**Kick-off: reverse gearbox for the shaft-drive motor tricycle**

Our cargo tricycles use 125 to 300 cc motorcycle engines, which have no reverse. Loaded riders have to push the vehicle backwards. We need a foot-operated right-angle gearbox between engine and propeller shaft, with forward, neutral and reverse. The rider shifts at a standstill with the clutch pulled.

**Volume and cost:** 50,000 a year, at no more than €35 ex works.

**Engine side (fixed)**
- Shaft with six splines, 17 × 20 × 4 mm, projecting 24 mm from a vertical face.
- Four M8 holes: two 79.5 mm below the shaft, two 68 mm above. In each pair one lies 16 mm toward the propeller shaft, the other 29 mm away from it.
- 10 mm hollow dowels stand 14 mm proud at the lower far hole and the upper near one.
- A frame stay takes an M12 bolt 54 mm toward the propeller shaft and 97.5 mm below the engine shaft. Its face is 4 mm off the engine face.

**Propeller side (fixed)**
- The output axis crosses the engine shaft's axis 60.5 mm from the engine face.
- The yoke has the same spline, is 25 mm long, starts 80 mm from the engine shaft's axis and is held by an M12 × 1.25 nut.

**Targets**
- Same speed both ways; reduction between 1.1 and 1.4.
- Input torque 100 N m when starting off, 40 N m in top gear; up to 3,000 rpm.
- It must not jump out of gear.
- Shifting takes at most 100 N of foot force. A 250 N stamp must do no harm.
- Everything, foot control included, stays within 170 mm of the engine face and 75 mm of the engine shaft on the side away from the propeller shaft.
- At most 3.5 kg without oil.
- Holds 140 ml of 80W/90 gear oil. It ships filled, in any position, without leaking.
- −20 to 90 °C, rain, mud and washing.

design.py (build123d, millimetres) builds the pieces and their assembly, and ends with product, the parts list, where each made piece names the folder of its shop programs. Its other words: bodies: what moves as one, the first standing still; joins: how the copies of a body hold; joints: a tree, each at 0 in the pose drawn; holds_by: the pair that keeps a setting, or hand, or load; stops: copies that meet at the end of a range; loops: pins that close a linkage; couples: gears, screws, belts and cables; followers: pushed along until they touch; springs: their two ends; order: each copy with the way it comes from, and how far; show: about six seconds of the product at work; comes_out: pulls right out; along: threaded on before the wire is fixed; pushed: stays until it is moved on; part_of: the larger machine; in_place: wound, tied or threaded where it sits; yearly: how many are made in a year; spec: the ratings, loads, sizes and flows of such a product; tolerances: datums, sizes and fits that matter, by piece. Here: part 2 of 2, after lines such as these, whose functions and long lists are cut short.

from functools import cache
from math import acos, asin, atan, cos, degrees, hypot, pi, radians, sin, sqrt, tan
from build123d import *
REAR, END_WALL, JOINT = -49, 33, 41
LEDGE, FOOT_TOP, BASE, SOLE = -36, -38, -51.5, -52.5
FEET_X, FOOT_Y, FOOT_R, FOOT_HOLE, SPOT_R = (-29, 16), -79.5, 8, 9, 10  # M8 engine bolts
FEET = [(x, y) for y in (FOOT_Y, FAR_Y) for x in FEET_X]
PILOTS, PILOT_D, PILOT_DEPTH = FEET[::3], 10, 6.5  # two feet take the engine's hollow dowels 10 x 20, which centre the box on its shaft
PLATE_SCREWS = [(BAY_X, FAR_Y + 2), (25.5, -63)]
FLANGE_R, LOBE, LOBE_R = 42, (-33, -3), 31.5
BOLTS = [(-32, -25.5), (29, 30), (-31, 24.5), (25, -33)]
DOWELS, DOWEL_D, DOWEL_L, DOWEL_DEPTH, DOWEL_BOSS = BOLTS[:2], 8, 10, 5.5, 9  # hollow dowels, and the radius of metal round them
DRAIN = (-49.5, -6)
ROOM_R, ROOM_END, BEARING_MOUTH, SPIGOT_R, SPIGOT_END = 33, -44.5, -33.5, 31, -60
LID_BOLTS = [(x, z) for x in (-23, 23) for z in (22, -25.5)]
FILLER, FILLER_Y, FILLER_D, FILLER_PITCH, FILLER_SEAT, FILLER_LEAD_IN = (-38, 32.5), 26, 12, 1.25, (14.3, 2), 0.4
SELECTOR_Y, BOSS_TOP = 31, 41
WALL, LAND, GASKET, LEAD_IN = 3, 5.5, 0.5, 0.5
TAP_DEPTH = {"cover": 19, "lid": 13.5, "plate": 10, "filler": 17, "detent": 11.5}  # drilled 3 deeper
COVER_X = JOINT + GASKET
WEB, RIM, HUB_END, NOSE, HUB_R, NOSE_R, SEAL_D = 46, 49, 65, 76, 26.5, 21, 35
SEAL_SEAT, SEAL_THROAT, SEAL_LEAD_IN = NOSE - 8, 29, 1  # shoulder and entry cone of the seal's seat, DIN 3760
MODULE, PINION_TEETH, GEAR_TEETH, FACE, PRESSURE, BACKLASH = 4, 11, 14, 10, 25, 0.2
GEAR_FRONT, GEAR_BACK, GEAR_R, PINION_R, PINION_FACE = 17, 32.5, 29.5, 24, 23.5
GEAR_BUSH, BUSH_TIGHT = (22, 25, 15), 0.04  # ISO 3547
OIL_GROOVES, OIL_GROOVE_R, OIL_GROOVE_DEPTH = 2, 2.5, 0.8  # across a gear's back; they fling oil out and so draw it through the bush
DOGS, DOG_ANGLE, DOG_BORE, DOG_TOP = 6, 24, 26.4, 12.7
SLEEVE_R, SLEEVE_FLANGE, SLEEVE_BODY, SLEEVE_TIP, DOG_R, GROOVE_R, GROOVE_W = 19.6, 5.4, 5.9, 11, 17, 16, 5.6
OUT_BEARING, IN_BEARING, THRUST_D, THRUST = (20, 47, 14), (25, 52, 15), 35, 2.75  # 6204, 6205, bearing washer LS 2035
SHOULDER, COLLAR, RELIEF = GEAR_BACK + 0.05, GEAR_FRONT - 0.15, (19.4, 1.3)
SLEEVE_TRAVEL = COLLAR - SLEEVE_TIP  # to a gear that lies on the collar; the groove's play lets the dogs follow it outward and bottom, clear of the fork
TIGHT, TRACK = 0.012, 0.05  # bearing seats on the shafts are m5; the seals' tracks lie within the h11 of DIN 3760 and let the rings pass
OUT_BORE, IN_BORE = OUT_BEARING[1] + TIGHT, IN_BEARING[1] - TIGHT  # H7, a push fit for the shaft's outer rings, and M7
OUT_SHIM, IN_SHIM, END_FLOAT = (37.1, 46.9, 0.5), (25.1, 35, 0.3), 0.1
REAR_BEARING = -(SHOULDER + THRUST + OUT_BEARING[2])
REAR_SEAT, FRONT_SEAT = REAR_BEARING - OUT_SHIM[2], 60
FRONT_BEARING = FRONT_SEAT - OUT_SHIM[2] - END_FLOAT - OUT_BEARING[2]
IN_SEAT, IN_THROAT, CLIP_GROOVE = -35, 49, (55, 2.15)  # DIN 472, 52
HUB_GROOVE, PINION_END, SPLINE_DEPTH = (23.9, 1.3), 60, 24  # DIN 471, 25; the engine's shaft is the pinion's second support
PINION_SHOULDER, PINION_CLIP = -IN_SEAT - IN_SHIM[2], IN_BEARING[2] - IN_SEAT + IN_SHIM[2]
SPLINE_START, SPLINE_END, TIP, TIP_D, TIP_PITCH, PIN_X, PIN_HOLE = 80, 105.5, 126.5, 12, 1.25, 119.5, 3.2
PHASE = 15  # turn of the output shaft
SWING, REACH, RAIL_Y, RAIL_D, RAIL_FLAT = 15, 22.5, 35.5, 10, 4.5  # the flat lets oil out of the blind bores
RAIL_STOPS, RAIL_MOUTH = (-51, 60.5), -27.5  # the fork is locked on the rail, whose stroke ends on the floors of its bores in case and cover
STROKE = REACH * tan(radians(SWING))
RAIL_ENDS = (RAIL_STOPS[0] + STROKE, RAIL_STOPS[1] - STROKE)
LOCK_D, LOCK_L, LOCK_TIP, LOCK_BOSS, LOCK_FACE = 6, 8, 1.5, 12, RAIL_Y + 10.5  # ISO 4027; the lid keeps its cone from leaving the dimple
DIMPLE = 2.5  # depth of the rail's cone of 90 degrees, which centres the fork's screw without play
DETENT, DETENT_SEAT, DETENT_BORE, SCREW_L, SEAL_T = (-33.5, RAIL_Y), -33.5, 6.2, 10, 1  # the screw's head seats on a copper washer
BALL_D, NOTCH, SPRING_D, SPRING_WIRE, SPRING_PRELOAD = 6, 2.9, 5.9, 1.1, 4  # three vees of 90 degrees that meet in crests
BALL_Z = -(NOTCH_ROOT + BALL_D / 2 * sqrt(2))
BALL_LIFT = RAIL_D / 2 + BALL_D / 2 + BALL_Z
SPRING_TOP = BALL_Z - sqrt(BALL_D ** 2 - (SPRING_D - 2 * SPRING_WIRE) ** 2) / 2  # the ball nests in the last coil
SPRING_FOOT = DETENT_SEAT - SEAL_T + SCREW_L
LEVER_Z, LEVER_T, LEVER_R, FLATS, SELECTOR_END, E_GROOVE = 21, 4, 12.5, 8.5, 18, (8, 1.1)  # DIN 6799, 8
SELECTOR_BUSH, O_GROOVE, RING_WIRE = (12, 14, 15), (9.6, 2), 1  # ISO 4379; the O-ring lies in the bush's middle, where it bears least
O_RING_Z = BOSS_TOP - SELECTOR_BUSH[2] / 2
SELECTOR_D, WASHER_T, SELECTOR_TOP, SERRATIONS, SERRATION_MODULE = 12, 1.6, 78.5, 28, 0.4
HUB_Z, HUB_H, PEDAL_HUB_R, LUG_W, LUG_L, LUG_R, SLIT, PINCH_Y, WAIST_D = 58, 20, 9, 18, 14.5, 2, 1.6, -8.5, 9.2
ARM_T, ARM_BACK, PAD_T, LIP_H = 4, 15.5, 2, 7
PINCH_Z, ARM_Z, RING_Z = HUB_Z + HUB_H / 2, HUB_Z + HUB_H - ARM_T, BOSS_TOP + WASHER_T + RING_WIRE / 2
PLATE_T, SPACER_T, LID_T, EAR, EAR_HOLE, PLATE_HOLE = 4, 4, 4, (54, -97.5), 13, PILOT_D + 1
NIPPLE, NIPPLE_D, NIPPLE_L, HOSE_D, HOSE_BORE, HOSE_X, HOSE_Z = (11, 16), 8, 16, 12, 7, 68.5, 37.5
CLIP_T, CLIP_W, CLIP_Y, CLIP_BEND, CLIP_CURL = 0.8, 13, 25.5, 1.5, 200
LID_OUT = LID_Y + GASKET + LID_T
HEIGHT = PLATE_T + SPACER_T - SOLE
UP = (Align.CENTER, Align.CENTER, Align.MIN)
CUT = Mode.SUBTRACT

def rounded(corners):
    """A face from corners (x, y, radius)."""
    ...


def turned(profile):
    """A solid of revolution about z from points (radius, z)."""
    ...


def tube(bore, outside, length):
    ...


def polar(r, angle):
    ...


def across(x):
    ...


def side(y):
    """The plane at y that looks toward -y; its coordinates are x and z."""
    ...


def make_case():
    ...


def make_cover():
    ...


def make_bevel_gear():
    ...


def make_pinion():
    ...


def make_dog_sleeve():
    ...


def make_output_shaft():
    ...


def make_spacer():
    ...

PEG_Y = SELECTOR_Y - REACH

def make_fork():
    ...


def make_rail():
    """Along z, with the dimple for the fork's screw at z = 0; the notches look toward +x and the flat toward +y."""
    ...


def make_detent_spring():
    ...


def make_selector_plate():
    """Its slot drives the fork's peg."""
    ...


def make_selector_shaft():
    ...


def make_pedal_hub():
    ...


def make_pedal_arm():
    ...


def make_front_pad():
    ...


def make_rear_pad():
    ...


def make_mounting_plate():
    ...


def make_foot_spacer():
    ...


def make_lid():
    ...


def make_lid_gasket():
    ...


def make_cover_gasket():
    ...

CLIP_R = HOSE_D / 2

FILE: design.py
CLIP_REACH, CLIP_RISE, CLIP_TAIL = HOSE_X - RIM, HOSE_Z + CLIP_R - BOLTS[1][1], radians(CLIP_CURL) * (CLIP_R + CLIP_T / 2)

def clip_flat(length):
    """The strip with its eye, about the bolt; x runs along it."""
    y = CLIP_Y - BOLTS[1][0]
    low, high = y - CLIP_W / 2, y + CLIP_W / 2
    with BuildSketch() as flat:
        add(rounded([(-6.5, low, 7), (length, low, 0), (length, high, 0), (7.5, high, 1), (5, 6.5, 3), (-6.5, 6.5, 6)]))
        Circle(3.3, mode=CUT)
    return flat.face()


def make_hose_clip(curled=True):
    """x runs up from the bolt, and the strip bends toward -z; its end is curled round the hose after fitting."""
    leg = CLIP_RISE - CLIP_BEND
    with BuildPart() as clip:
        extrude(clip_flat(leg), CLIP_T, dir=(0, 0, -1))
        with BuildSketch(side(CLIP_Y - BOLTS[1][0])):
            with BuildLine():
                bend = JernArc((leg, -CLIP_T / 2), (1, 0), CLIP_BEND + CLIP_T / 2, -90)
                top = Line(bend @ 1, (CLIP_RISE + CLIP_T / 2, -CLIP_REACH))
                if curled:
                    JernArc(top @ 1, (0, -1), CLIP_R + CLIP_T / 2, -CLIP_CURL)
                else:
                    PolarLine(top @ 1, CLIP_TAIL, -90)
            trace(line_width=CLIP_T)
        extrude(amount=CLIP_W / 2, both=True)
    return clip.part


def nipple_profile():
    r, barb = NIPPLE_D / 2 + 0.025, 1.04 * HOSE_BORE / 2
    return [(r - 0.3, 0), (r, 0.5), (r, LID_T), (5, LID_T), (5, LID_T + 1.5), (barb, LID_T + 1.5), (barb, NIPPLE_L - 4), (barb + 0.4, NIPPLE_L - 4), (barb - 0.3, NIPPLE_L)]


def make_nipple():
    return turned([(2, 0), *nipple_profile(), (2, NIPPLE_L)])


PLUG_R, PLUG_FLANGE, PLUG_SHANK, PLUG_TAB = 8.3, 3, 15, 11


def make_filler_plug(draft=0):
    """The moulding has draft on its shank, which is turned off with the thread."""
    with BuildPart() as plug:
        r = FILLER_D / 2
        add(turned([(0, 0), (3, 0), (3.3, -PLUG_SHANK), (r - 0.9, -PLUG_SHANK), (r, 0.9 - PLUG_SHANK), (r + draft, 0), (PLUG_R, 0), (PLUG_R, PLUG_FLANGE), (0, PLUG_FLANGE)]))
        with BuildSketch(Plane.XY.offset(PLUG_FLANGE)):
            RectangleRounded(15.5, 3.2, 1)
        extrude(amount=PLUG_TAB, taper=2)
        fillet(plug.faces().sort_by(Axis.Z)[-1].edges(), 0.5)
    return plug.part


# ---------------------------------------------------------------- bought pieces

FOLD_X, FOLD_Y = HOSE_X - HOSE_D - 0.4, -8


def make_hose():
    """Loops from the nipple through the clip; its end is folded back for shipping."""
    # the fold pinches the bore shut until the band is taken off; it is drawn open
    x, z = NIPPLE
    with BuildLine() as path:
        stub = Line((x, LID_OUT + 1.5, z), (x, LID_OUT + 12, z))
        loop = Bezier(stub @ 1, (x, 82, z), (22, 109, 22), (55, 93, 31), (HOSE_X, 48, HOSE_Z), (HOSE_X, CLIP_Y + 7, HOSE_Z))
        run = Line(loop @ 1, (HOSE_X, FOLD_Y, HOSE_Z))
        fold = TangentArc(run @ 1, (FOLD_X, FOLD_Y, HOSE_Z), tangent=(0, -1, 0))
        Line(fold @ 1, (FOLD_X, 12, HOSE_Z))
    mouth = Plane(stub @ 0, z_dir=(0, 1, 0))
    outside, bore = [Solid.sweep(Wire.make_circle(d / 2, mouth), path.wire()) for d in (HOSE_D, HOSE_BORE)]
    ends = [Face(a.outer_wire(), [b.outer_wire()]) for a, b in zip(*[s.faces().filter_by(GeomType.PLANE).sort_by(Axis.Y) for s in (outside, bore)])]
    return Solid(Shell([*ends, *[f for s in (outside, bore) for f in s.faces() if f.geom_type != GeomType.PLANE]]))


def make_rubber_band():
    with BuildPart() as band:
        with BuildSketch():
            SlotCenterToCenter(HOSE_X - FOLD_X, HOSE_D + 2.4)
            SlotCenterToCenter(HOSE_X - FOLD_X, HOSE_D - 0.2, mode=CUT)
        extrude(amount=1.8)
        fillet(band.edges().filter_by(Plane.XY), 0.5)
    return band.part


def make_lip_seal(bore, outside, width):
    """The open side, with the lip, is at z = 0."""
    r, out = bore / 2, outside / 2
    return turned([(r - 0.2, 1.5), (r + 1, 0.5), (r + 2, 0.5), (r + 2.5, width - 2.5), (out - 1.8, width - 2.5), (out - 1.8, 0), (out, 0), (out, width - 0.5), (out - 0.5, width),
                   (out - 2, width), (out - 2.5, width - 0.8), (r + 2, width - 0.8), (r - 0.1, width - 0.6), (r + 0.8, width - 3)])


def make_circlip(bore, outside, thick, gap):
    with BuildPart() as clip:
        add(tube(bore, outside, thick))
        with Locations((outside / 2, 0)):
            Box(outside, gap, 3 * thick, mode=CUT)
    return clip.part


def hexagon(flats, height):
    with BuildPart() as head:
        with BuildSketch():
            RegularPolygon(flats / 2, 6, major_radius=False)
        extrude(amount=height)
        add(turned([(0, 0), (flats, 0), (flats / 2 + 1.7, height - 1), (flats / 2, height), (0, height)]), mode=Mode.INTERSECT)
    return head.part


def shank(d, length):
    return turned([(0, 0), (0, -length), (d / 2 - 0.6, -length), (d / 2, 0.6 - length), (d / 2, 0)])


def make_bolt(length, flange=False):
    """M6 hexagon bolt: ISO 4017, or DIN 6921 with a flange."""
    with BuildPart() as bolt:
        add(shank(6, length))
        add(hexagon(10, 6.6 if flange else 4))
        if flange:
            add(turned([(0, 0), (7.1, 0), (7.1, 1.1), (4.8, 2.1), (0, 2.1)]))
    return bolt.part


def make_socket_screw(body, key, top, depth):
    with BuildPart() as screw:
        add(body)
        with BuildSketch(Plane.XY.offset(top)):
            RegularPolygon(key / 2, 6, major_radius=False)
        extrude(amount=-depth, mode=CUT)
    return screw.part


def make_castle_nut():
    with BuildPart() as nut:
        add(Rot(0, 0, 30) * hexagon(17, 12.5))
        Cylinder(TIP_D / 2, 30, mode=CUT)
        with Locations((0, 0, 8)):
            with PolarLocations(0, 3):
                Box(25, 3.5, 5, align=UP, mode=CUT)
    return nut.part


def make_split_pin():
    """Along z through the shaft, eye up, legs opened."""
    with BuildPart() as pin:
        with BuildSketch(Plane.XZ):
            with BuildLine():
                Polyline((-0.65, 7), (-0.65, -6.2), (-2, -28))
                Polyline((0.65, 7), (0.65, -6.2), (4, -39))
                ThreePointArc((-0.65, 7), (0, 10.8), (0.65, 7))
            trace(line_width=1.1)
        extrude(amount=0.85, both=True)
    return pin.part


def make_drain_washer():
    return tube(6.1, 12, 1)


def make_bearing_rings(bore, outside, width):
    """The balls and the cage are drawn with the outer ring; they run in the inner ring's raceway."""
    race, inner, lip = [(bore + share * (outside - bore)) / 2 for share in (0.21, 0.32, 0.7)]
    raceway = [(race, 0.35 * width), (inner, 0.3 * width)]
    halves = [*raceway, (inner, 0), (bore / 2, 0)], [*[(r + 0.05, z + 0.02) for r, z in raceway], (inner + 0.05, 1), (lip, 1), (lip, 0), (outside / 2, 0)]
    return [turned(half + [(r, width - z) for r, z in half[::-1]]) for half in halves]


def make_bush(bore, outside, length):
    r, out = bore / 2, (outside + BUSH_TIGHT) / 2
    half = [(r, 0.3), (r + 0.3, 0), (out - 0.2, 0), (out, 0.6)]
    return turned(half + [(x, length - z) for x, z in half[::-1]])


def make_gear_bush():
    with BuildPart() as bush:
        add(make_bush(*GEAR_BUSH))
        with PolarLocations(GEAR_BUSH[0] / 2 - 1.5, OIL_GROOVES):
            Cylinder(2, GEAR_BUSH[2], align=UP, mode=CUT)
    return bush.part


O = Pos(0, 0, HEIGHT)
OUTPUT = O * Rot(0, 90, 0) * Rot(0, 0, PHASE)  # z along the output shaft
INPUT = O * Rot(180, 0, 0)  # z toward the engine
SELECTOR = O * Pos(0, SELECTOR_Y) * Rot(0, 0, SWING)
FORK = O * across(STROKE).location
LID = O * side(LID_OUT).location
PLATE_Z = HEIGHT + SOLE - PLATE_T
FILLER_AT = O * Pos(FILLER[0], FILLER_Y, FILLER[1]) * Rot(-90, 0, 0)
PAD_AT = SELECTOR * Pos(0, ARM_BACK + PAD_T, ARM_Z + ARM_T / 2) * Rot(90, 0, 0)
PAWL = O * Pos(*DETENT) * Rot(180, 0, 0)  # z down the detent's bore
GEARS = [OUTPUT, OUTPUT * Rot(180, 0, -360 / DOGS)]  # forward, reverse

if __name__ == "__main__":
    gear, thrust, bolt, lid_bolt = make_bevel_gear(), tube(20.1, THRUST_D, THRUST), make_bolt(25, True), make_bolt(16, True)
    inner, outer = make_bearing_rings(*OUT_BEARING)
    input_inner, input_outer = make_bearing_rings(*IN_BEARING)
    dowel, foot_spacer, gear_bush = tube(6.3, DOWEL_D, DOWEL_L), make_foot_spacer(), make_gear_bush()
    detent_screw = make_socket_screw(shank(8, SCREW_L) + tube(0, 13, 8), 6, 8, 4.5)

    fork_screw = make_socket_screw(turned([(0, 0), (LOCK_TIP / 2, 0), (LOCK_D / 2, (LOCK_D - LOCK_TIP) / 2), (LOCK_D / 2, LOCK_L), (0, LOCK_L)]), 3, LOCK_L, 3.5)
    plate_screw = make_socket_screw(shank(6, 12) + turned([(0, 0), (5.25, 0), (5.25, 0.5), (4.3, 2), (2.3, 3.3), (0, 3.3)]), 4, 3.3, 2.1)
    assembly = Compound(children=[
        O * make_case(),  # Case-1
        O * make_cover(),  # Cover-1
        O * across(JOINT).location * make_cover_gasket(),  # Cover gasket-1
        *[O * Pos(JOINT + (GASKET - DOWEL_L) / 2, *at) * Rot(0, 90, 0) * dowel for at in DOWELS],  # Dowel
        *[O * Pos(RIM + CLIP_T * (at == BOLTS[1]), *at) * Rot(0, 90, 0) * bolt for at in BOLTS],  # Cover bolt
        O * Pos(RIM, *DRAIN) * Rot(0, 90, 0) * make_drain_washer(),  # Drain washer-1
        O * Pos(RIM + 1, *DRAIN) * Rot(0, 90, 0) * make_bolt(10, True),  # Drain screw-1
        OUTPUT * Pos(0, 0, SEAL_SEAT) * make_lip_seal(OUT_BEARING[0], SEAL_D, 7),  # Output seal-1
        OUTPUT * make_output_shaft(),  # Output shaft-1
        OUTPUT * Pos(0, 0, SLEEVE_TRAVEL) * make_dog_sleeve(),  # Dog sleeve-1
        *[at * gear for at in GEARS],  # Bevel gear
        *[at * Pos(0, 0, GEAR_FRONT) * gear_bush for at in GEARS],  # Gear bush
        *[OUTPUT * Pos(0, 0, z) * thrust for z in (SHOULDER, -SHOULDER - THRUST)],  # Thrust washer
        OUTPUT * Pos(0, 0, SHOULDER + THRUST) * make_spacer(),  # Spacer-1
        *[OUTPUT * Pos(0, 0, z) * inner for z in (FRONT_BEARING, REAR_BEARING)],  # Output bearing inner ring
        *[OUTPUT * Pos(0, 0, z) * outer for z in (FRONT_BEARING, REAR_BEARING)],  # Output bearing outer ring
        *[OUTPUT * Pos(0, 0, z) * tube(*OUT_SHIM) for z in (FRONT_SEAT - OUT_SHIM[2], REAR_SEAT)],  # Output shim
        OUTPUT * Pos(0, 0, SPLINE_END) * tube(13, 24, 2.5),  # Yoke washer-1
        OUTPUT * Pos(0, 0, SPLINE_END + 2.5) * make_castle_nut(),  # Castle nut-1
        OUTPUT * Pos(0, 0, PIN_X) * Rot(0, -90, 0) * make_split_pin(),  # Split pin-1
        INPUT * Rot(0, 0, (180 - PHASE * GEAR_TEETH) / PINION_TEETH) * make_pinion(),  # Pinion-1
        INPUT * Pos(0, 0, -IN_SEAT) * input_inner,  # Input bearing inner ring-1
        INPUT * Pos(0, 0, -IN_SEAT) * input_outer,  # Input bearing outer ring-1
        *[INPUT * Pos(0, 0, z) * tube(*IN_SHIM) for z in (PINION_SHOULDER, PINION_CLIP - IN_SHIM[2])],  # Pinion shim
        INPUT * Pos(0, 0, PINION_CLIP) * make_circlip(HUB_GROOVE[0], 29.5, 1.2, 4),  # Pinion circlip-1
        INPUT * Pos(0, 0, IN_BEARING[2] - IN_SEAT) * make_circlip(46, CLIP_GROOVE[0], 2, 10),  # Bearing circlip-1
        INPUT * Pos(0, 0, -SPIGOT_END - 7.7) * make_lip_seal(*IN_BEARING[:2], 7),  # Input seal-1
        FORK * make_fork(),  # Fork-1
        O * Pos(STROKE, RAIL_Y) * Rot(0, 90, 0) * make_rail(),  # Rail-1
        O * Pos(STROKE, RAIL_Y + RAIL_FLAT - DIMPLE + LOCK_TIP / 2) * Rot(-90, 0, 0) * fork_screw,  # Fork screw, thread lock-1
        PAWL * Pos(0, 0, -BALL_Z) * Sphere(BALL_D / 2),  # Detent ball-1
        PAWL * Pos(0, 0, -SPRING_TOP) * make_detent_spring(),  # Detent spring-1
        PAWL * Pos(0, 0, -DETENT_SEAT) * tube(8.1, 12, SEAL_T),  # Detent washer-1
        PAWL * Pos(0, 0, SEAL_T - DETENT_SEAT) * detent_screw,  # Detent screw, thread lock-1
        SELECTOR * Pos(0, 0, BOSS_TOP - SELECTOR_BUSH[2]) * make_bush(*SELECTOR_BUSH),  # Selector bush-1
        SELECTOR * make_selector_shaft(),  # Selector shaft-1
        SELECTOR * Pos(0, 0, LEVER_Z) * make_selector_plate(),  # Selector plate-1
        SELECTOR * Pos(0, 0, LEVER_Z - 1) * Rot(0, 0, -90) * make_circlip(E_GROOVE[0], 16, 1, 6.6),  # Selector clip-1
        SELECTOR * Pos(0, 0, BOSS_TOP) * tube(SELECTOR_D + 0.1, 22, WASHER_T),  # Selector washer-1
        SELECTOR * Pos(0, 0, RING_Z) * Rot(0, 0, 100) * Torus(SELECTOR_D / 2, RING_WIRE / 2, major_angle=340),  # Selector ring-1
        SELECTOR * Pos(0, 0, O_RING_Z) * Torus((SELECTOR_D + O_GROOVE[0]) / 4, 0.75),  # Selector O-ring-1
        SELECTOR * Pos(0, 0, HUB_Z) * make_pedal_hub(),  # Pedal hub-1
        SELECTOR * Pos(0, 0, ARM_Z) * make_pedal_arm(),  # Pedal arm-1
        PAD_AT * make_front_pad(),  # Front pad-1
        PAD_AT * make_rear_pad(),  # Rear pad-1
        SELECTOR * Pos(LUG_W / 2, PINCH_Y, PINCH_Z) * Rot(0, 90, 0) * make_bolt(22),  # Pinch bolt-1
        LID * make_lid(),  # Lid-1
        LID * Pos(0, 0, LID_T) * make_lid_gasket(),  # Lid gasket-1
        *[LID * Pos(*at) * Rot(180, 0, 0) * lid_bolt for at in LID_BOLTS],  # Lid bolt
        LID * Pos(*NIPPLE, LID_T) * Rot(180, 0, 0) * make_nipple(),  # Nipple-1
        O * make_hose(),  # Hose-1
        O * side(FOLD_Y + 8).location * Pos((HOSE_X + FOLD_X) / 2, HOSE_Z) * make_rubber_band(),  # Rubber band-1
        O * Pos(RIM, *BOLTS[1]) * Rot(0, -90, 0) * make_hose_clip(),  # Hose clip-1
        FILLER_AT * Rot(0, 0, 40) * make_filler_plug(),  # Filler plug-1
        FILLER_AT * Pos(0, 0, -FILLER_SEAT[1] / 2) * Torus(FILLER_D / 2 + 0.58, 0.75),  # Filler O-ring-1
        Pos(0, 0, PLATE_Z) * make_mounting_plate(),  # Mounting plate-1
        *[Pos(*at) * foot_spacer for at in FEET],  # Foot spacer
        *[Pos(*at, PLATE_Z) * Rot(180, 0, 0) * plate_screw for at in PLATE_SCREWS],  # Plate screw, thread lock
    ])


def made(name, material, finish, **more):
    return {name: {"folder": name.lower().replace(" ", "_"), "material": material, "finish": finish, **more}}


def bought(name, what, finish, material=None, **more):
    return {name: {"bought": what, "finish": finish, **({"material": material} if material else {}), **more}}


def thread(male, d, pitch, start, end):
    return {"male": male, "d": d, "pitch": pitch, "from": start, "to": end}


def flange_bolt(name, length):
    return bought(name, f"hexagon flange bolt DIN 6921 M6x{length}", YELLOW, "steel", threads=[thread(True, 6, 1, [0, 0, 0], [0, 0, -length])])


def seal_track(d, z):
    return {"at": [0, 0, z], "d": d - TRACK, "size": "js8", "ra": 0.4}


def put(names, way, travel, **more):
    return {"put": [names] if isinstance(names, str) else names, "from": list(way), "travel": travel, **more}


def copies(name, count):
    return [f"{name}-{k + 1}" for k in range(count)]


def place(location):
    return list(location.position)


GOLD, YELLOW, GEAR_STEEL = "#c8b078 metallic paint", "#b5a03a zinc", "case-hardening steel 16MnCr5"
BRIGHT = "#ccd2da bright zinc"  # blue-passivated, the same metal as on the pinch bolt and the shaft
X, Y, Z, BACK, DOWN = (1, 0, 0), (0, 1, 0), (0, 0, 1), (-1, 0, 0), (0, 0, -1)
ALONG_ARM, OFF_ARM = (*polar(1, SWING), 0), (*polar(1, SWING + 90), 0)
RATIO = PINION_TEETH / GEAR_TEETH

product = {
    "name": "Reverse gearbox for a motor tricycle",
    "yearly": 50000,
    "part_of": "motor tricycle",
    "pieces": {
        **made("Case", "aluminium A380", GOLD, threads=[
            *[thread(False, 6, 1, [JOINT - DOWEL_DEPTH * (at in DOWELS), *at], [JOINT - TAP_DEPTH["cover"], *at]) for at in BOLTS],
            thread(False, FILLER_D, FILLER_PITCH, [FILLER[0], FILLER_Y - 2, FILLER[1]], [FILLER[0], FILLER_Y - TAP_DEPTH["filler"], FILLER[1]])]),
        **made("Cover", "aluminium A380", GOLD),
        **made("Cover gasket", "card", "black"),
        **made("Lid gasket", "card", "black"),
        **made("Lid", "structural steel S355", YELLOW),
        **made("Mounting plate", "mild steel S235", YELLOW),
        **made("Foot spacer", "mild steel S235", YELLOW),
        **made("Output shaft", GEAR_STEEL, "blackened steel"),
        **made("Dog sleeve", GEAR_STEEL, "steel"),
        **made("Bevel gear", GEAR_STEEL, "steel"),
        **made("Pinion", GEAR_STEEL, "steel"),
        **made("Spacer", "sintered steel", "steel"),
        **made("Fork", "steel C45", "steel", threads=[thread(False, LOCK_D, 1, [LOCK_FACE, 0, 0], [RAIL_Y + RAIL_D / 2, 0, 0])]),
        **made("Rail", "steel C45", "steel"),
        **made("Detent spring", "spring steel", "steel"),
        **made("Selector shaft", "alloy steel 42CrMo4", YELLOW),  # the bar comes quenched and tempered
        **made("Selector plate", GEAR_STEEL, "steel"),
        **made("Pedal hub", "structural steel S355", BRIGHT),
        **made("Pedal arm", "structural steel S355", BRIGHT),
        **made("Front pad", "steel DC01", BRIGHT),
        **made("Rear pad", "steel DC01", BRIGHT),
        **made("Nipple", "free-cutting steel 11SMnPb30", YELLOW),
        **made("Hose clip", "steel DC01", YELLOW, set=True),  # soft strip, curled by hand; it is no spring
        **made("Filler plug", "PA6-GF30", "black plastic", threads=[thread(True, FILLER_D, FILLER_PITCH, [0, 0, -2], [0, 0, -PLUG_SHANK])]),
        **flange_bolt("Cover bolt", 25),
        **flange_bolt("Lid bolt", 16),
        **flange_bolt("Drain screw", 10),
        **bought("Drain washer", "sealing washer DIN 7603 6x12x1", "copper", "copper"),
        **bought("Dowel", "hollow dowel 8x10", "steel", "steel"),
        **bought("Output seal", "shaft seal DIN 3760 20x35x7 NBR", "black rubber", "rubber NBR"),
        **bought("Input seal", "shaft seal DIN 3760 25x52x7 NBR", "black rubber", "rubber NBR"),
        **bought("Thrust washer", "thrust bearing washer LS 2035, 20x35x2.75, hardened and ground", "steel", "bearing steel 100Cr6"),
        **bought("Gear bush", "wrapped bronze bush ISO 3547 22x25x15 with oil grooves", "bronze", "phosphor bronze"),
        **bought("Output shim", "shim ring DIN 988 37x47x0.5, chosen from 0.1 to 1", "steel", "steel"),
        **bought("Pinion shim", "shim ring DIN 988 25x35x0.3, chosen from 0.1 to 0.5", "steel", "steel"),
        **bought("Output bearing inner ring", "BEARING 6204", "steel", grams=35),
        **bought("Output bearing outer ring", "BEARING 6204", "steel", grams=71),
        **bought("Input bearing inner ring", "BEARING 6205", "steel", grams=43),
        **bought("Input bearing outer ring", "BEARING 6205", "steel", grams=85),
        **bought("Pinion circlip", "circlip DIN 471 25x1.2", "blackened steel", "spring steel", flexible=True),
        **bought("Bearing circlip", "circlip DIN 472 52x2", "blackened steel", "spring steel", flexible=True),
        **bought("Yoke washer", "ISO7089 M12", YELLOW),
        **bought("Castle nut", "slotted nut M12x1.25, 17 across flats", YELLOW, "steel", threads=[thread(False, TIP_D, TIP_PITCH, [0, 0, 0], [0, 0, 12.5])]),
        **bought("Split pin", "split pin ISO 1234 3.2x45", "zinc steel", "steel", set=True),
        **bought("Detent ball", "BALL 6", "steel"),
        **bought("Detent screw, thread lock", "ISO4762 M8x10", "zinc steel"),
        **bought("Detent washer", "sealing washer DIN 7603 8x12x1", "copper", "copper"),
        **bought("Fork screw, thread lock", "cone-point set screw ISO 4027 M6x8", "blackened steel", "steel",
                 threads=[thread(True, LOCK_D, 1, [0, 0, LOCK_L], [0, 0, (LOCK_D - LOCK_TIP) / 2])]),
        **bought("Selector bush", "bronze bush ISO 4379 12x14x15", "bronze", "phosphor bronze"),
        **bought("Selector clip", "DIN6799 8", "blackened steel", flexible=True),
        **bought("Selector washer", "plain washer 12.1x22x1.6", YELLOW, "steel"),
        **bought("Selector ring", "round wire snap ring DIN 7993 A12", "blackened steel", "spring steel", flexible=True),
        **bought("Selector O-ring", "ORING 9.5x1.5", "black rubber", "rubber NBR"),
        **bought("Filler O-ring", "ORING 12x1.5", "black rubber", "rubber NBR"),
        **bought("Pinch bolt", "ISO4017 M6x22", YELLOW),
        **bought("Hose", "breather hose 7x12 NBR", "#33363b rubber", "rubber NBR", tube=HOSE_D),
        **bought("Rubber band", "rubber band 1.8 x 1.3", "black rubber", "rubber EPDM"),
        **bought("Plate screw, thread lock", "ISO7380 M6x12", "zinc steel"),
    },
    "bodies": {
        "frame": ["Case-1"],
        "input": ["Pinion-1", "Input bearing inner ring-1", *copies("Pinion shim", 2), "Pinion circlip-1"],
        "forward gear": ["Bevel gear-1", "Gear bush-1"],
        "reverse gear": ["Bevel gear-2", "Gear bush-2"],
        "output": ["Output shaft-1", *copies("Thrust washer", 2), "Spacer-1", *copies("Output bearing inner ring", 2), "Yoke washer-1", "Castle nut-1", "Split pin-1"],
        "sleeve": ["Dog sleeve-1"],
        "fork": ["Fork-1", "Rail-1", "Fork screw, thread lock-1"],
        "ball": ["Detent ball-1"],
        "pedal": ["Selector shaft-1", "Selector plate-1", "Selector clip-1", "Selector ring-1", "Selector O-ring-1", "Pedal hub-1", "Pedal arm-1", "Front pad-1", "Rear pad-1", "Pinch bolt-1"],
        "plug": ["Filler plug-1", "Filler O-ring-1"],
    },
    "joins": [
        *[[name, "Mounting plate-1", "weld"] for name in copies("Foot spacer", 4)],  # tack welds; their beads are left off
        *[[name, "Pedal arm-1", "weld"] for name in ("Pedal hub-1", "Front pad-1", "Rear pad-1")],  # MIG fillets; their beads are left off
        ["Pedal hub-1", "Selector shaft-1", "clamp"],
        *[[name, "Case-1", "press"] for name in ("Input bearing outer ring-1", "Input seal-1", "Selector bush-1")],
        ["Output seal-1", "Cover-1", "press"],
        *[[bush, gear, "press"] for bush, gear in zip(copies("Gear bush", 2), copies("Bevel gear", 2))],
        *[[name, "Output shaft-1", "press"] for name in copies("Output bearing inner ring", 2)],
        ["Input bearing inner ring-1", "Pinion-1", "press"],
        ["Pinion circlip-1", "Pinion-1", "snap"],
        ["Bearing circlip-1", "Case-1", "snap"],
        *[[name, "Selector shaft-1", "snap"] for name in ("Selector clip-1", "Selector ring-1")],
        ["Split pin-1", "Output shaft-1", "stake"],
        ["Nipple-1", "Lid-1", "press"],
        ["Hose-1", "Nipple-1", "press"],  # pushed over the barb
        ["Rubber band-1", "Hose-1", "tie"],
    ],
    "joints": [
        {"name": "input", "type": "hinge", "on": "frame", "moves": "input", "at": place(O), "axis": Z},
        {"name": "forward gear", "type": "hinge", "on": "frame", "moves": "forward gear", "at": place(O), "axis": X},
        {"name": "reverse gear", "type": "hinge", "on": "frame", "moves": "reverse gear", "at": place(O), "axis": X},
        {"name": "output", "type": "hinge", "on": "frame", "moves": "output", "at": place(O), "axis": X},
        {"name": "sleeve", "type": "slide", "on": "output", "moves": "sleeve", "at": place(O), "axis": X, "range": [-2 * SLEEVE_TRAVEL, 0]},
        {"name": "shift", "type": "hinge", "on": "frame", "moves": "pedal", "at": place(SELECTOR), "axis": Z, "range": [-2 * SWING, 0], "holds_by": ["Detent ball-1", "Rail-1"]},
        {"name": "fork", "type": "slide", "on": "frame", "moves": "fork", "at": place(FORK * Pos(RAIL_Y, 0)), "axis": X, "range": [-2 * STROKE, 0]},
        {"name": "detent", "type": "slide", "on": "frame", "moves": "ball", "at": place(PAWL), "axis": Z, "range": [-BALL_LIFT - 0.1, 0]},
        {"name": "filler", "type": "screw", "on": "frame", "moves": "plug", "at": place(FILLER_AT), "axis": Y, "pitch": FILLER_PITCH,
         "range": [0, 360 * PLUG_SHANK / FILLER_PITCH], "comes_out": True, "holds_by": ["Filler O-ring-1", "Case-1"]},
    ],
    "stops": [{"joint": "shift", "at": at, "between": ["Rail-1", name]} for at, name in ((-2 * SWING, "Case-1"), (0, "Cover-1"))],
    "loops": [{"between": ["pedal", "fork"], "type": "slot", "at": [STROKE, PEG_Y, HEIGHT + LEVER_Z + 2], "axis": Z, "along": OFF_ARM}],
    "couples": [
        {"follows": "forward gear", "drive": "input", "ratio": RATIO, "between": ["Bevel gear-1", "Pinion-1"]},
        {"follows": "reverse gear", "drive": "input", "ratio": -RATIO, "between": ["Bevel gear-2", "Pinion-1"]},
    ],
    "followers": [
        {"joint": "detent", "between": ["Detent ball-1", "Rail-1"], "toward": 1},
        {"joint": "sleeve", "between": ["Dog sleeve-1", "Fork-1"], "pushed": True},
        {"joint": "output", "between": ["Dog sleeve-1", "Bevel gear-1", "Bevel gear-2"], "pushed": True},  # a dog clutch, which drives and brakes
    ],
    "springs": [{"copy": "Detent spring-1", "from": ["frame", place(PAWL * Pos(0, 0, -SPRING_FOOT))], "to": ["ball", place(PAWL * Pos(0, 0, -SPRING_TOP))]}],
    "order": [
        {"group": "plate", "steps": [{"put": ["Mounting plate-1"]}, put(copies("Foot spacer", 4), DOWN, 10)]},
        {"group": "pedal", "steps": [{"put": ["Pedal hub-1"]}, put("Pedal arm-1", OFF_ARM, 20), put(["Front pad-1", "Rear pad-1"], OFF_ARM, 20)]},
        {"group": "forward gear", "steps": [{"put": ["Bevel gear-1"]}, put("Gear bush-1", X, 20)]},
        {"group": "reverse gear", "steps": [{"put": ["Bevel gear-2"]}, put("Gear bush-2", BACK, 20)]},
        {"group": "shaft", "steps": [
            {"put": ["Output shaft-1"]}, put("Dog sleeve-1", X, 140), put("@forward gear", X, 120), put("@reverse gear", BACK, 45),
            put("Thrust washer-1", X, 100), put("Thrust washer-2", BACK, 25), put("Spacer-1", X, 100),
            put(["Output bearing inner ring-1", "Output bearing outer ring-1"], X, 90), put(["Output bearing inner ring-2", "Output bearing outer ring-2"], BACK, 20)]},
        {"group": "pinion", "steps": [
            {"put": ["Pinion-1"]}, put("Pinion shim-1", DOWN, 30), put(["Input bearing inner ring-1", "Input bearing outer ring-1"], DOWN, 30),
            put("Pinion shim-2", DOWN, 15), put("Pinion circlip-1", DOWN, 15)]},
        {"group": "selector", "steps": [{"put": ["Selector shaft-1"]}, put("Selector ring-1", DOWN, 30), put("Selector washer-1", DOWN, 30), put("Selector O-ring-1", DOWN, 20)]},
        {"group": "cover", "steps": [{"put": ["Cover-1"]}, put("Output seal-1", X, 15), put("Output shim-1", BACK, 25)]},
        {"group": "lid", "steps": [{"put": ["Lid-1"]}, put("Nipple-1", Y, 10)]},
        {"group": "plug", "steps": [{"put": ["Filler plug-1"]}, put("Filler O-ring-1", (0, -1, 0), 15)]},
        {"group": "clip", "steps": [{"put": ["Cover bolt-2"]}, put("Hose clip-1", BACK, 60)]},

        {"put": ["Case-1"]}, put("Selector bush-1", Z, 20), put("Output shim-2", X, 100), put("@shaft", X, 100), put("Fork-1", Y, 60), put("Rail-1", X, 100),
        put("Fork screw, thread lock-1", Y, 15),
        *[put(name, DOWN, 60) for name in ("Detent ball-1", "Detent spring-1", "Detent washer-1", "Detent screw, thread lock-1")],
        put("@pinion", DOWN, 50), put("Bearing circlip-1", DOWN, 15), put("Input seal-1", DOWN, 15),
        {"put": ["Selector plate-1"], "path": [[*polar(2, SWING + 90), 0], [0, 50, 0]]},
        put("@selector", Z, 30), put("Selector clip-1", OFF_ARM, 35),
        put(copies("Dowel", 2), X, 10), put("Cover gasket-1", X, 90), put("@cover", X, 90), put("@clip", X, 40),
        put(["Cover bolt-1", "Cover bolt-3", "Cover bolt-4"], X, 60),
        put("Drain washer-1", X, 10), put("Drain screw-1", X, 15),
        put("Lid gasket-1", Y, 10), put("@lid", Y, 20), put(copies("Lid bolt", 4), Y, 20),
        put("@plate", DOWN, 20), put(copies("Plate screw, thread lock", 2), DOWN, 20), put("@plug", Y, 30),
        put("@pedal", Z, 30), put("Pinch bolt-1", ALONG_ARM, 30),
        put("Yoke washer-1", X, 30), put("Castle nut-1", X, 25), put("Split pin-1", (0, *polar(1, 90 + PHASE)), 50),
        {"put": ["Hose-1"], "in_place": "threaded"}, {"put": ["Rubber band-1"], "in_place": "tied"},  # the hose is laid in and the clip curled round it
    ],
    "tolerances": {  # JS7 about the drawn bores is H7 and M7 about the bearings' sizes; the seats' depths stay within the shims' range
        "Case": {"general": "ISO 2768-mK", "datums": [[JOINT, 0, FLANGE_R - 2], [JOINT - 2, *DOWELS[0]], [JOINT - 2, *DOWELS[1]]],
                 "features": [{"at": [REAR_SEAT + 5, 0, 0], "d": OUT_BORE, "size": "JS7", "position": 0.05, "ra": 1.6},
                              {"at": [0, 0, IN_SEAT - 5], "d": IN_BORE, "size": "JS7", "position": 0.08, "ra": 1.6},
                              *[{"at": [*at, SOLE + 3], "d": PILOT_D, "size": "H7", "position": 0.08} for at in PILOTS],
                              {"at": [REAR_SEAT, 21, 0], "place": 0.1}, {"at": [RAIL_STOPS[0], RAIL_Y, 0], "place": 0.05}]},
        "Cover": {"general": "ISO 2768-mK", "datums": [[COVER_X, 0, FLANGE_R - 2], [COVER_X + 2, *DOWELS[0]], [COVER_X + 2, *DOWELS[1]]],
                  "features": [{"at": [FRONT_SEAT - 5, 0, 0], "d": OUT_BORE, "size": "JS7", "position": 0.05, "ra": 1.6},
                               {"at": [FRONT_SEAT, 21, 0], "place": 0.1}, {"at": [RAIL_STOPS[1], RAIL_Y, 0], "place": 0.05}]},
        "Output shaft": {"general": "ISO 2768-mK", "datums": [[10.5, 0, SHOULDER], [OUT_BEARING[0] / 2, 0, FRONT_SEAT - 5]],
                         "features": [{"at": [10.5, 0, -SHOULDER], "place": 0.05}, *[{"at": [12, 0, z], "place": 0.05} for z in (COLLAR, -COLLAR)],
                                      seal_track(OUT_BEARING[0], SEAL_SEAT)]},
        "Pinion": {"general": "ISO 2768-mK", "datums": [[14, 0, PINION_SHOULDER], [IN_BEARING[0] / 2, 0, PINION_CLIP - 5]], "features": [seal_track(IN_BEARING[0], PINION_END - 5)]},
        "Bevel gear": {"general": "ISO 2768-mK", "datums": [[0, 16, GEAR_BACK], [0, 0, GEAR_BACK - 5]], "features": [{"at": [14.5, 0, GEAR_FRONT], "place": 0.05}]},
        "Dog sleeve": {"general": "ISO 2768-mK", "datums": [[18, 0, GROOVE_W / 2]],
                       "features": [{"at": [18, 0, -GROOVE_W / 2], "place": 0.05}, *[{"at": [15, 0, z], "place": 0.05} for z in (SLEEVE_TIP, -SLEEVE_TIP)]]},
        "Rail": {"general": "ISO 2768-fK", "datums": [[-RAIL_D / 2, 0, 20], [0, 0, RAIL_ENDS[0]]], "features": [{"at": [0, 0, RAIL_ENDS[1]], "place": 0.05}]},  # and the dimple within 0.05 of both ends
        "Fork": {"general": "ISO 2768-fK"},
    },
    "spec": {
        "grams": 3100, "use": "vehicle, outdoor", "celsius": [-20, 90], "rpm": 3000,
        "mates": [["Case-1", f"holes {FEET_X[1] - FEET_X[0]}"]],
        "loads": [{"joint": "input", "newton_metres": 100}, {"joint": "shift", "newtons": 250}],
        "work": [{"drive": "shift", "by": "foot", "out": "fork", "travel": 2 * STROKE, "newtons": 50}],
        "flows": [{"of": "air", "bar": 0.1, "in": place(LID * Pos(*NIPPLE, LID_T - 1)), "out": [FOLD_X, 10, HEIGHT + HOSE_Z], "bore": 3.5}],
    },
    "show": [
        {"move": {"input": 360 / RATIO}, "seconds": 2, "steady": True},
        {"move": {"shift": -2 * SWING}, "seconds": 1},
        {"move": {"input": 720 / RATIO}, "seconds": 2, "steady": True},
        {"move": {"shift": 0}, "seconds": 1},
    ],
}
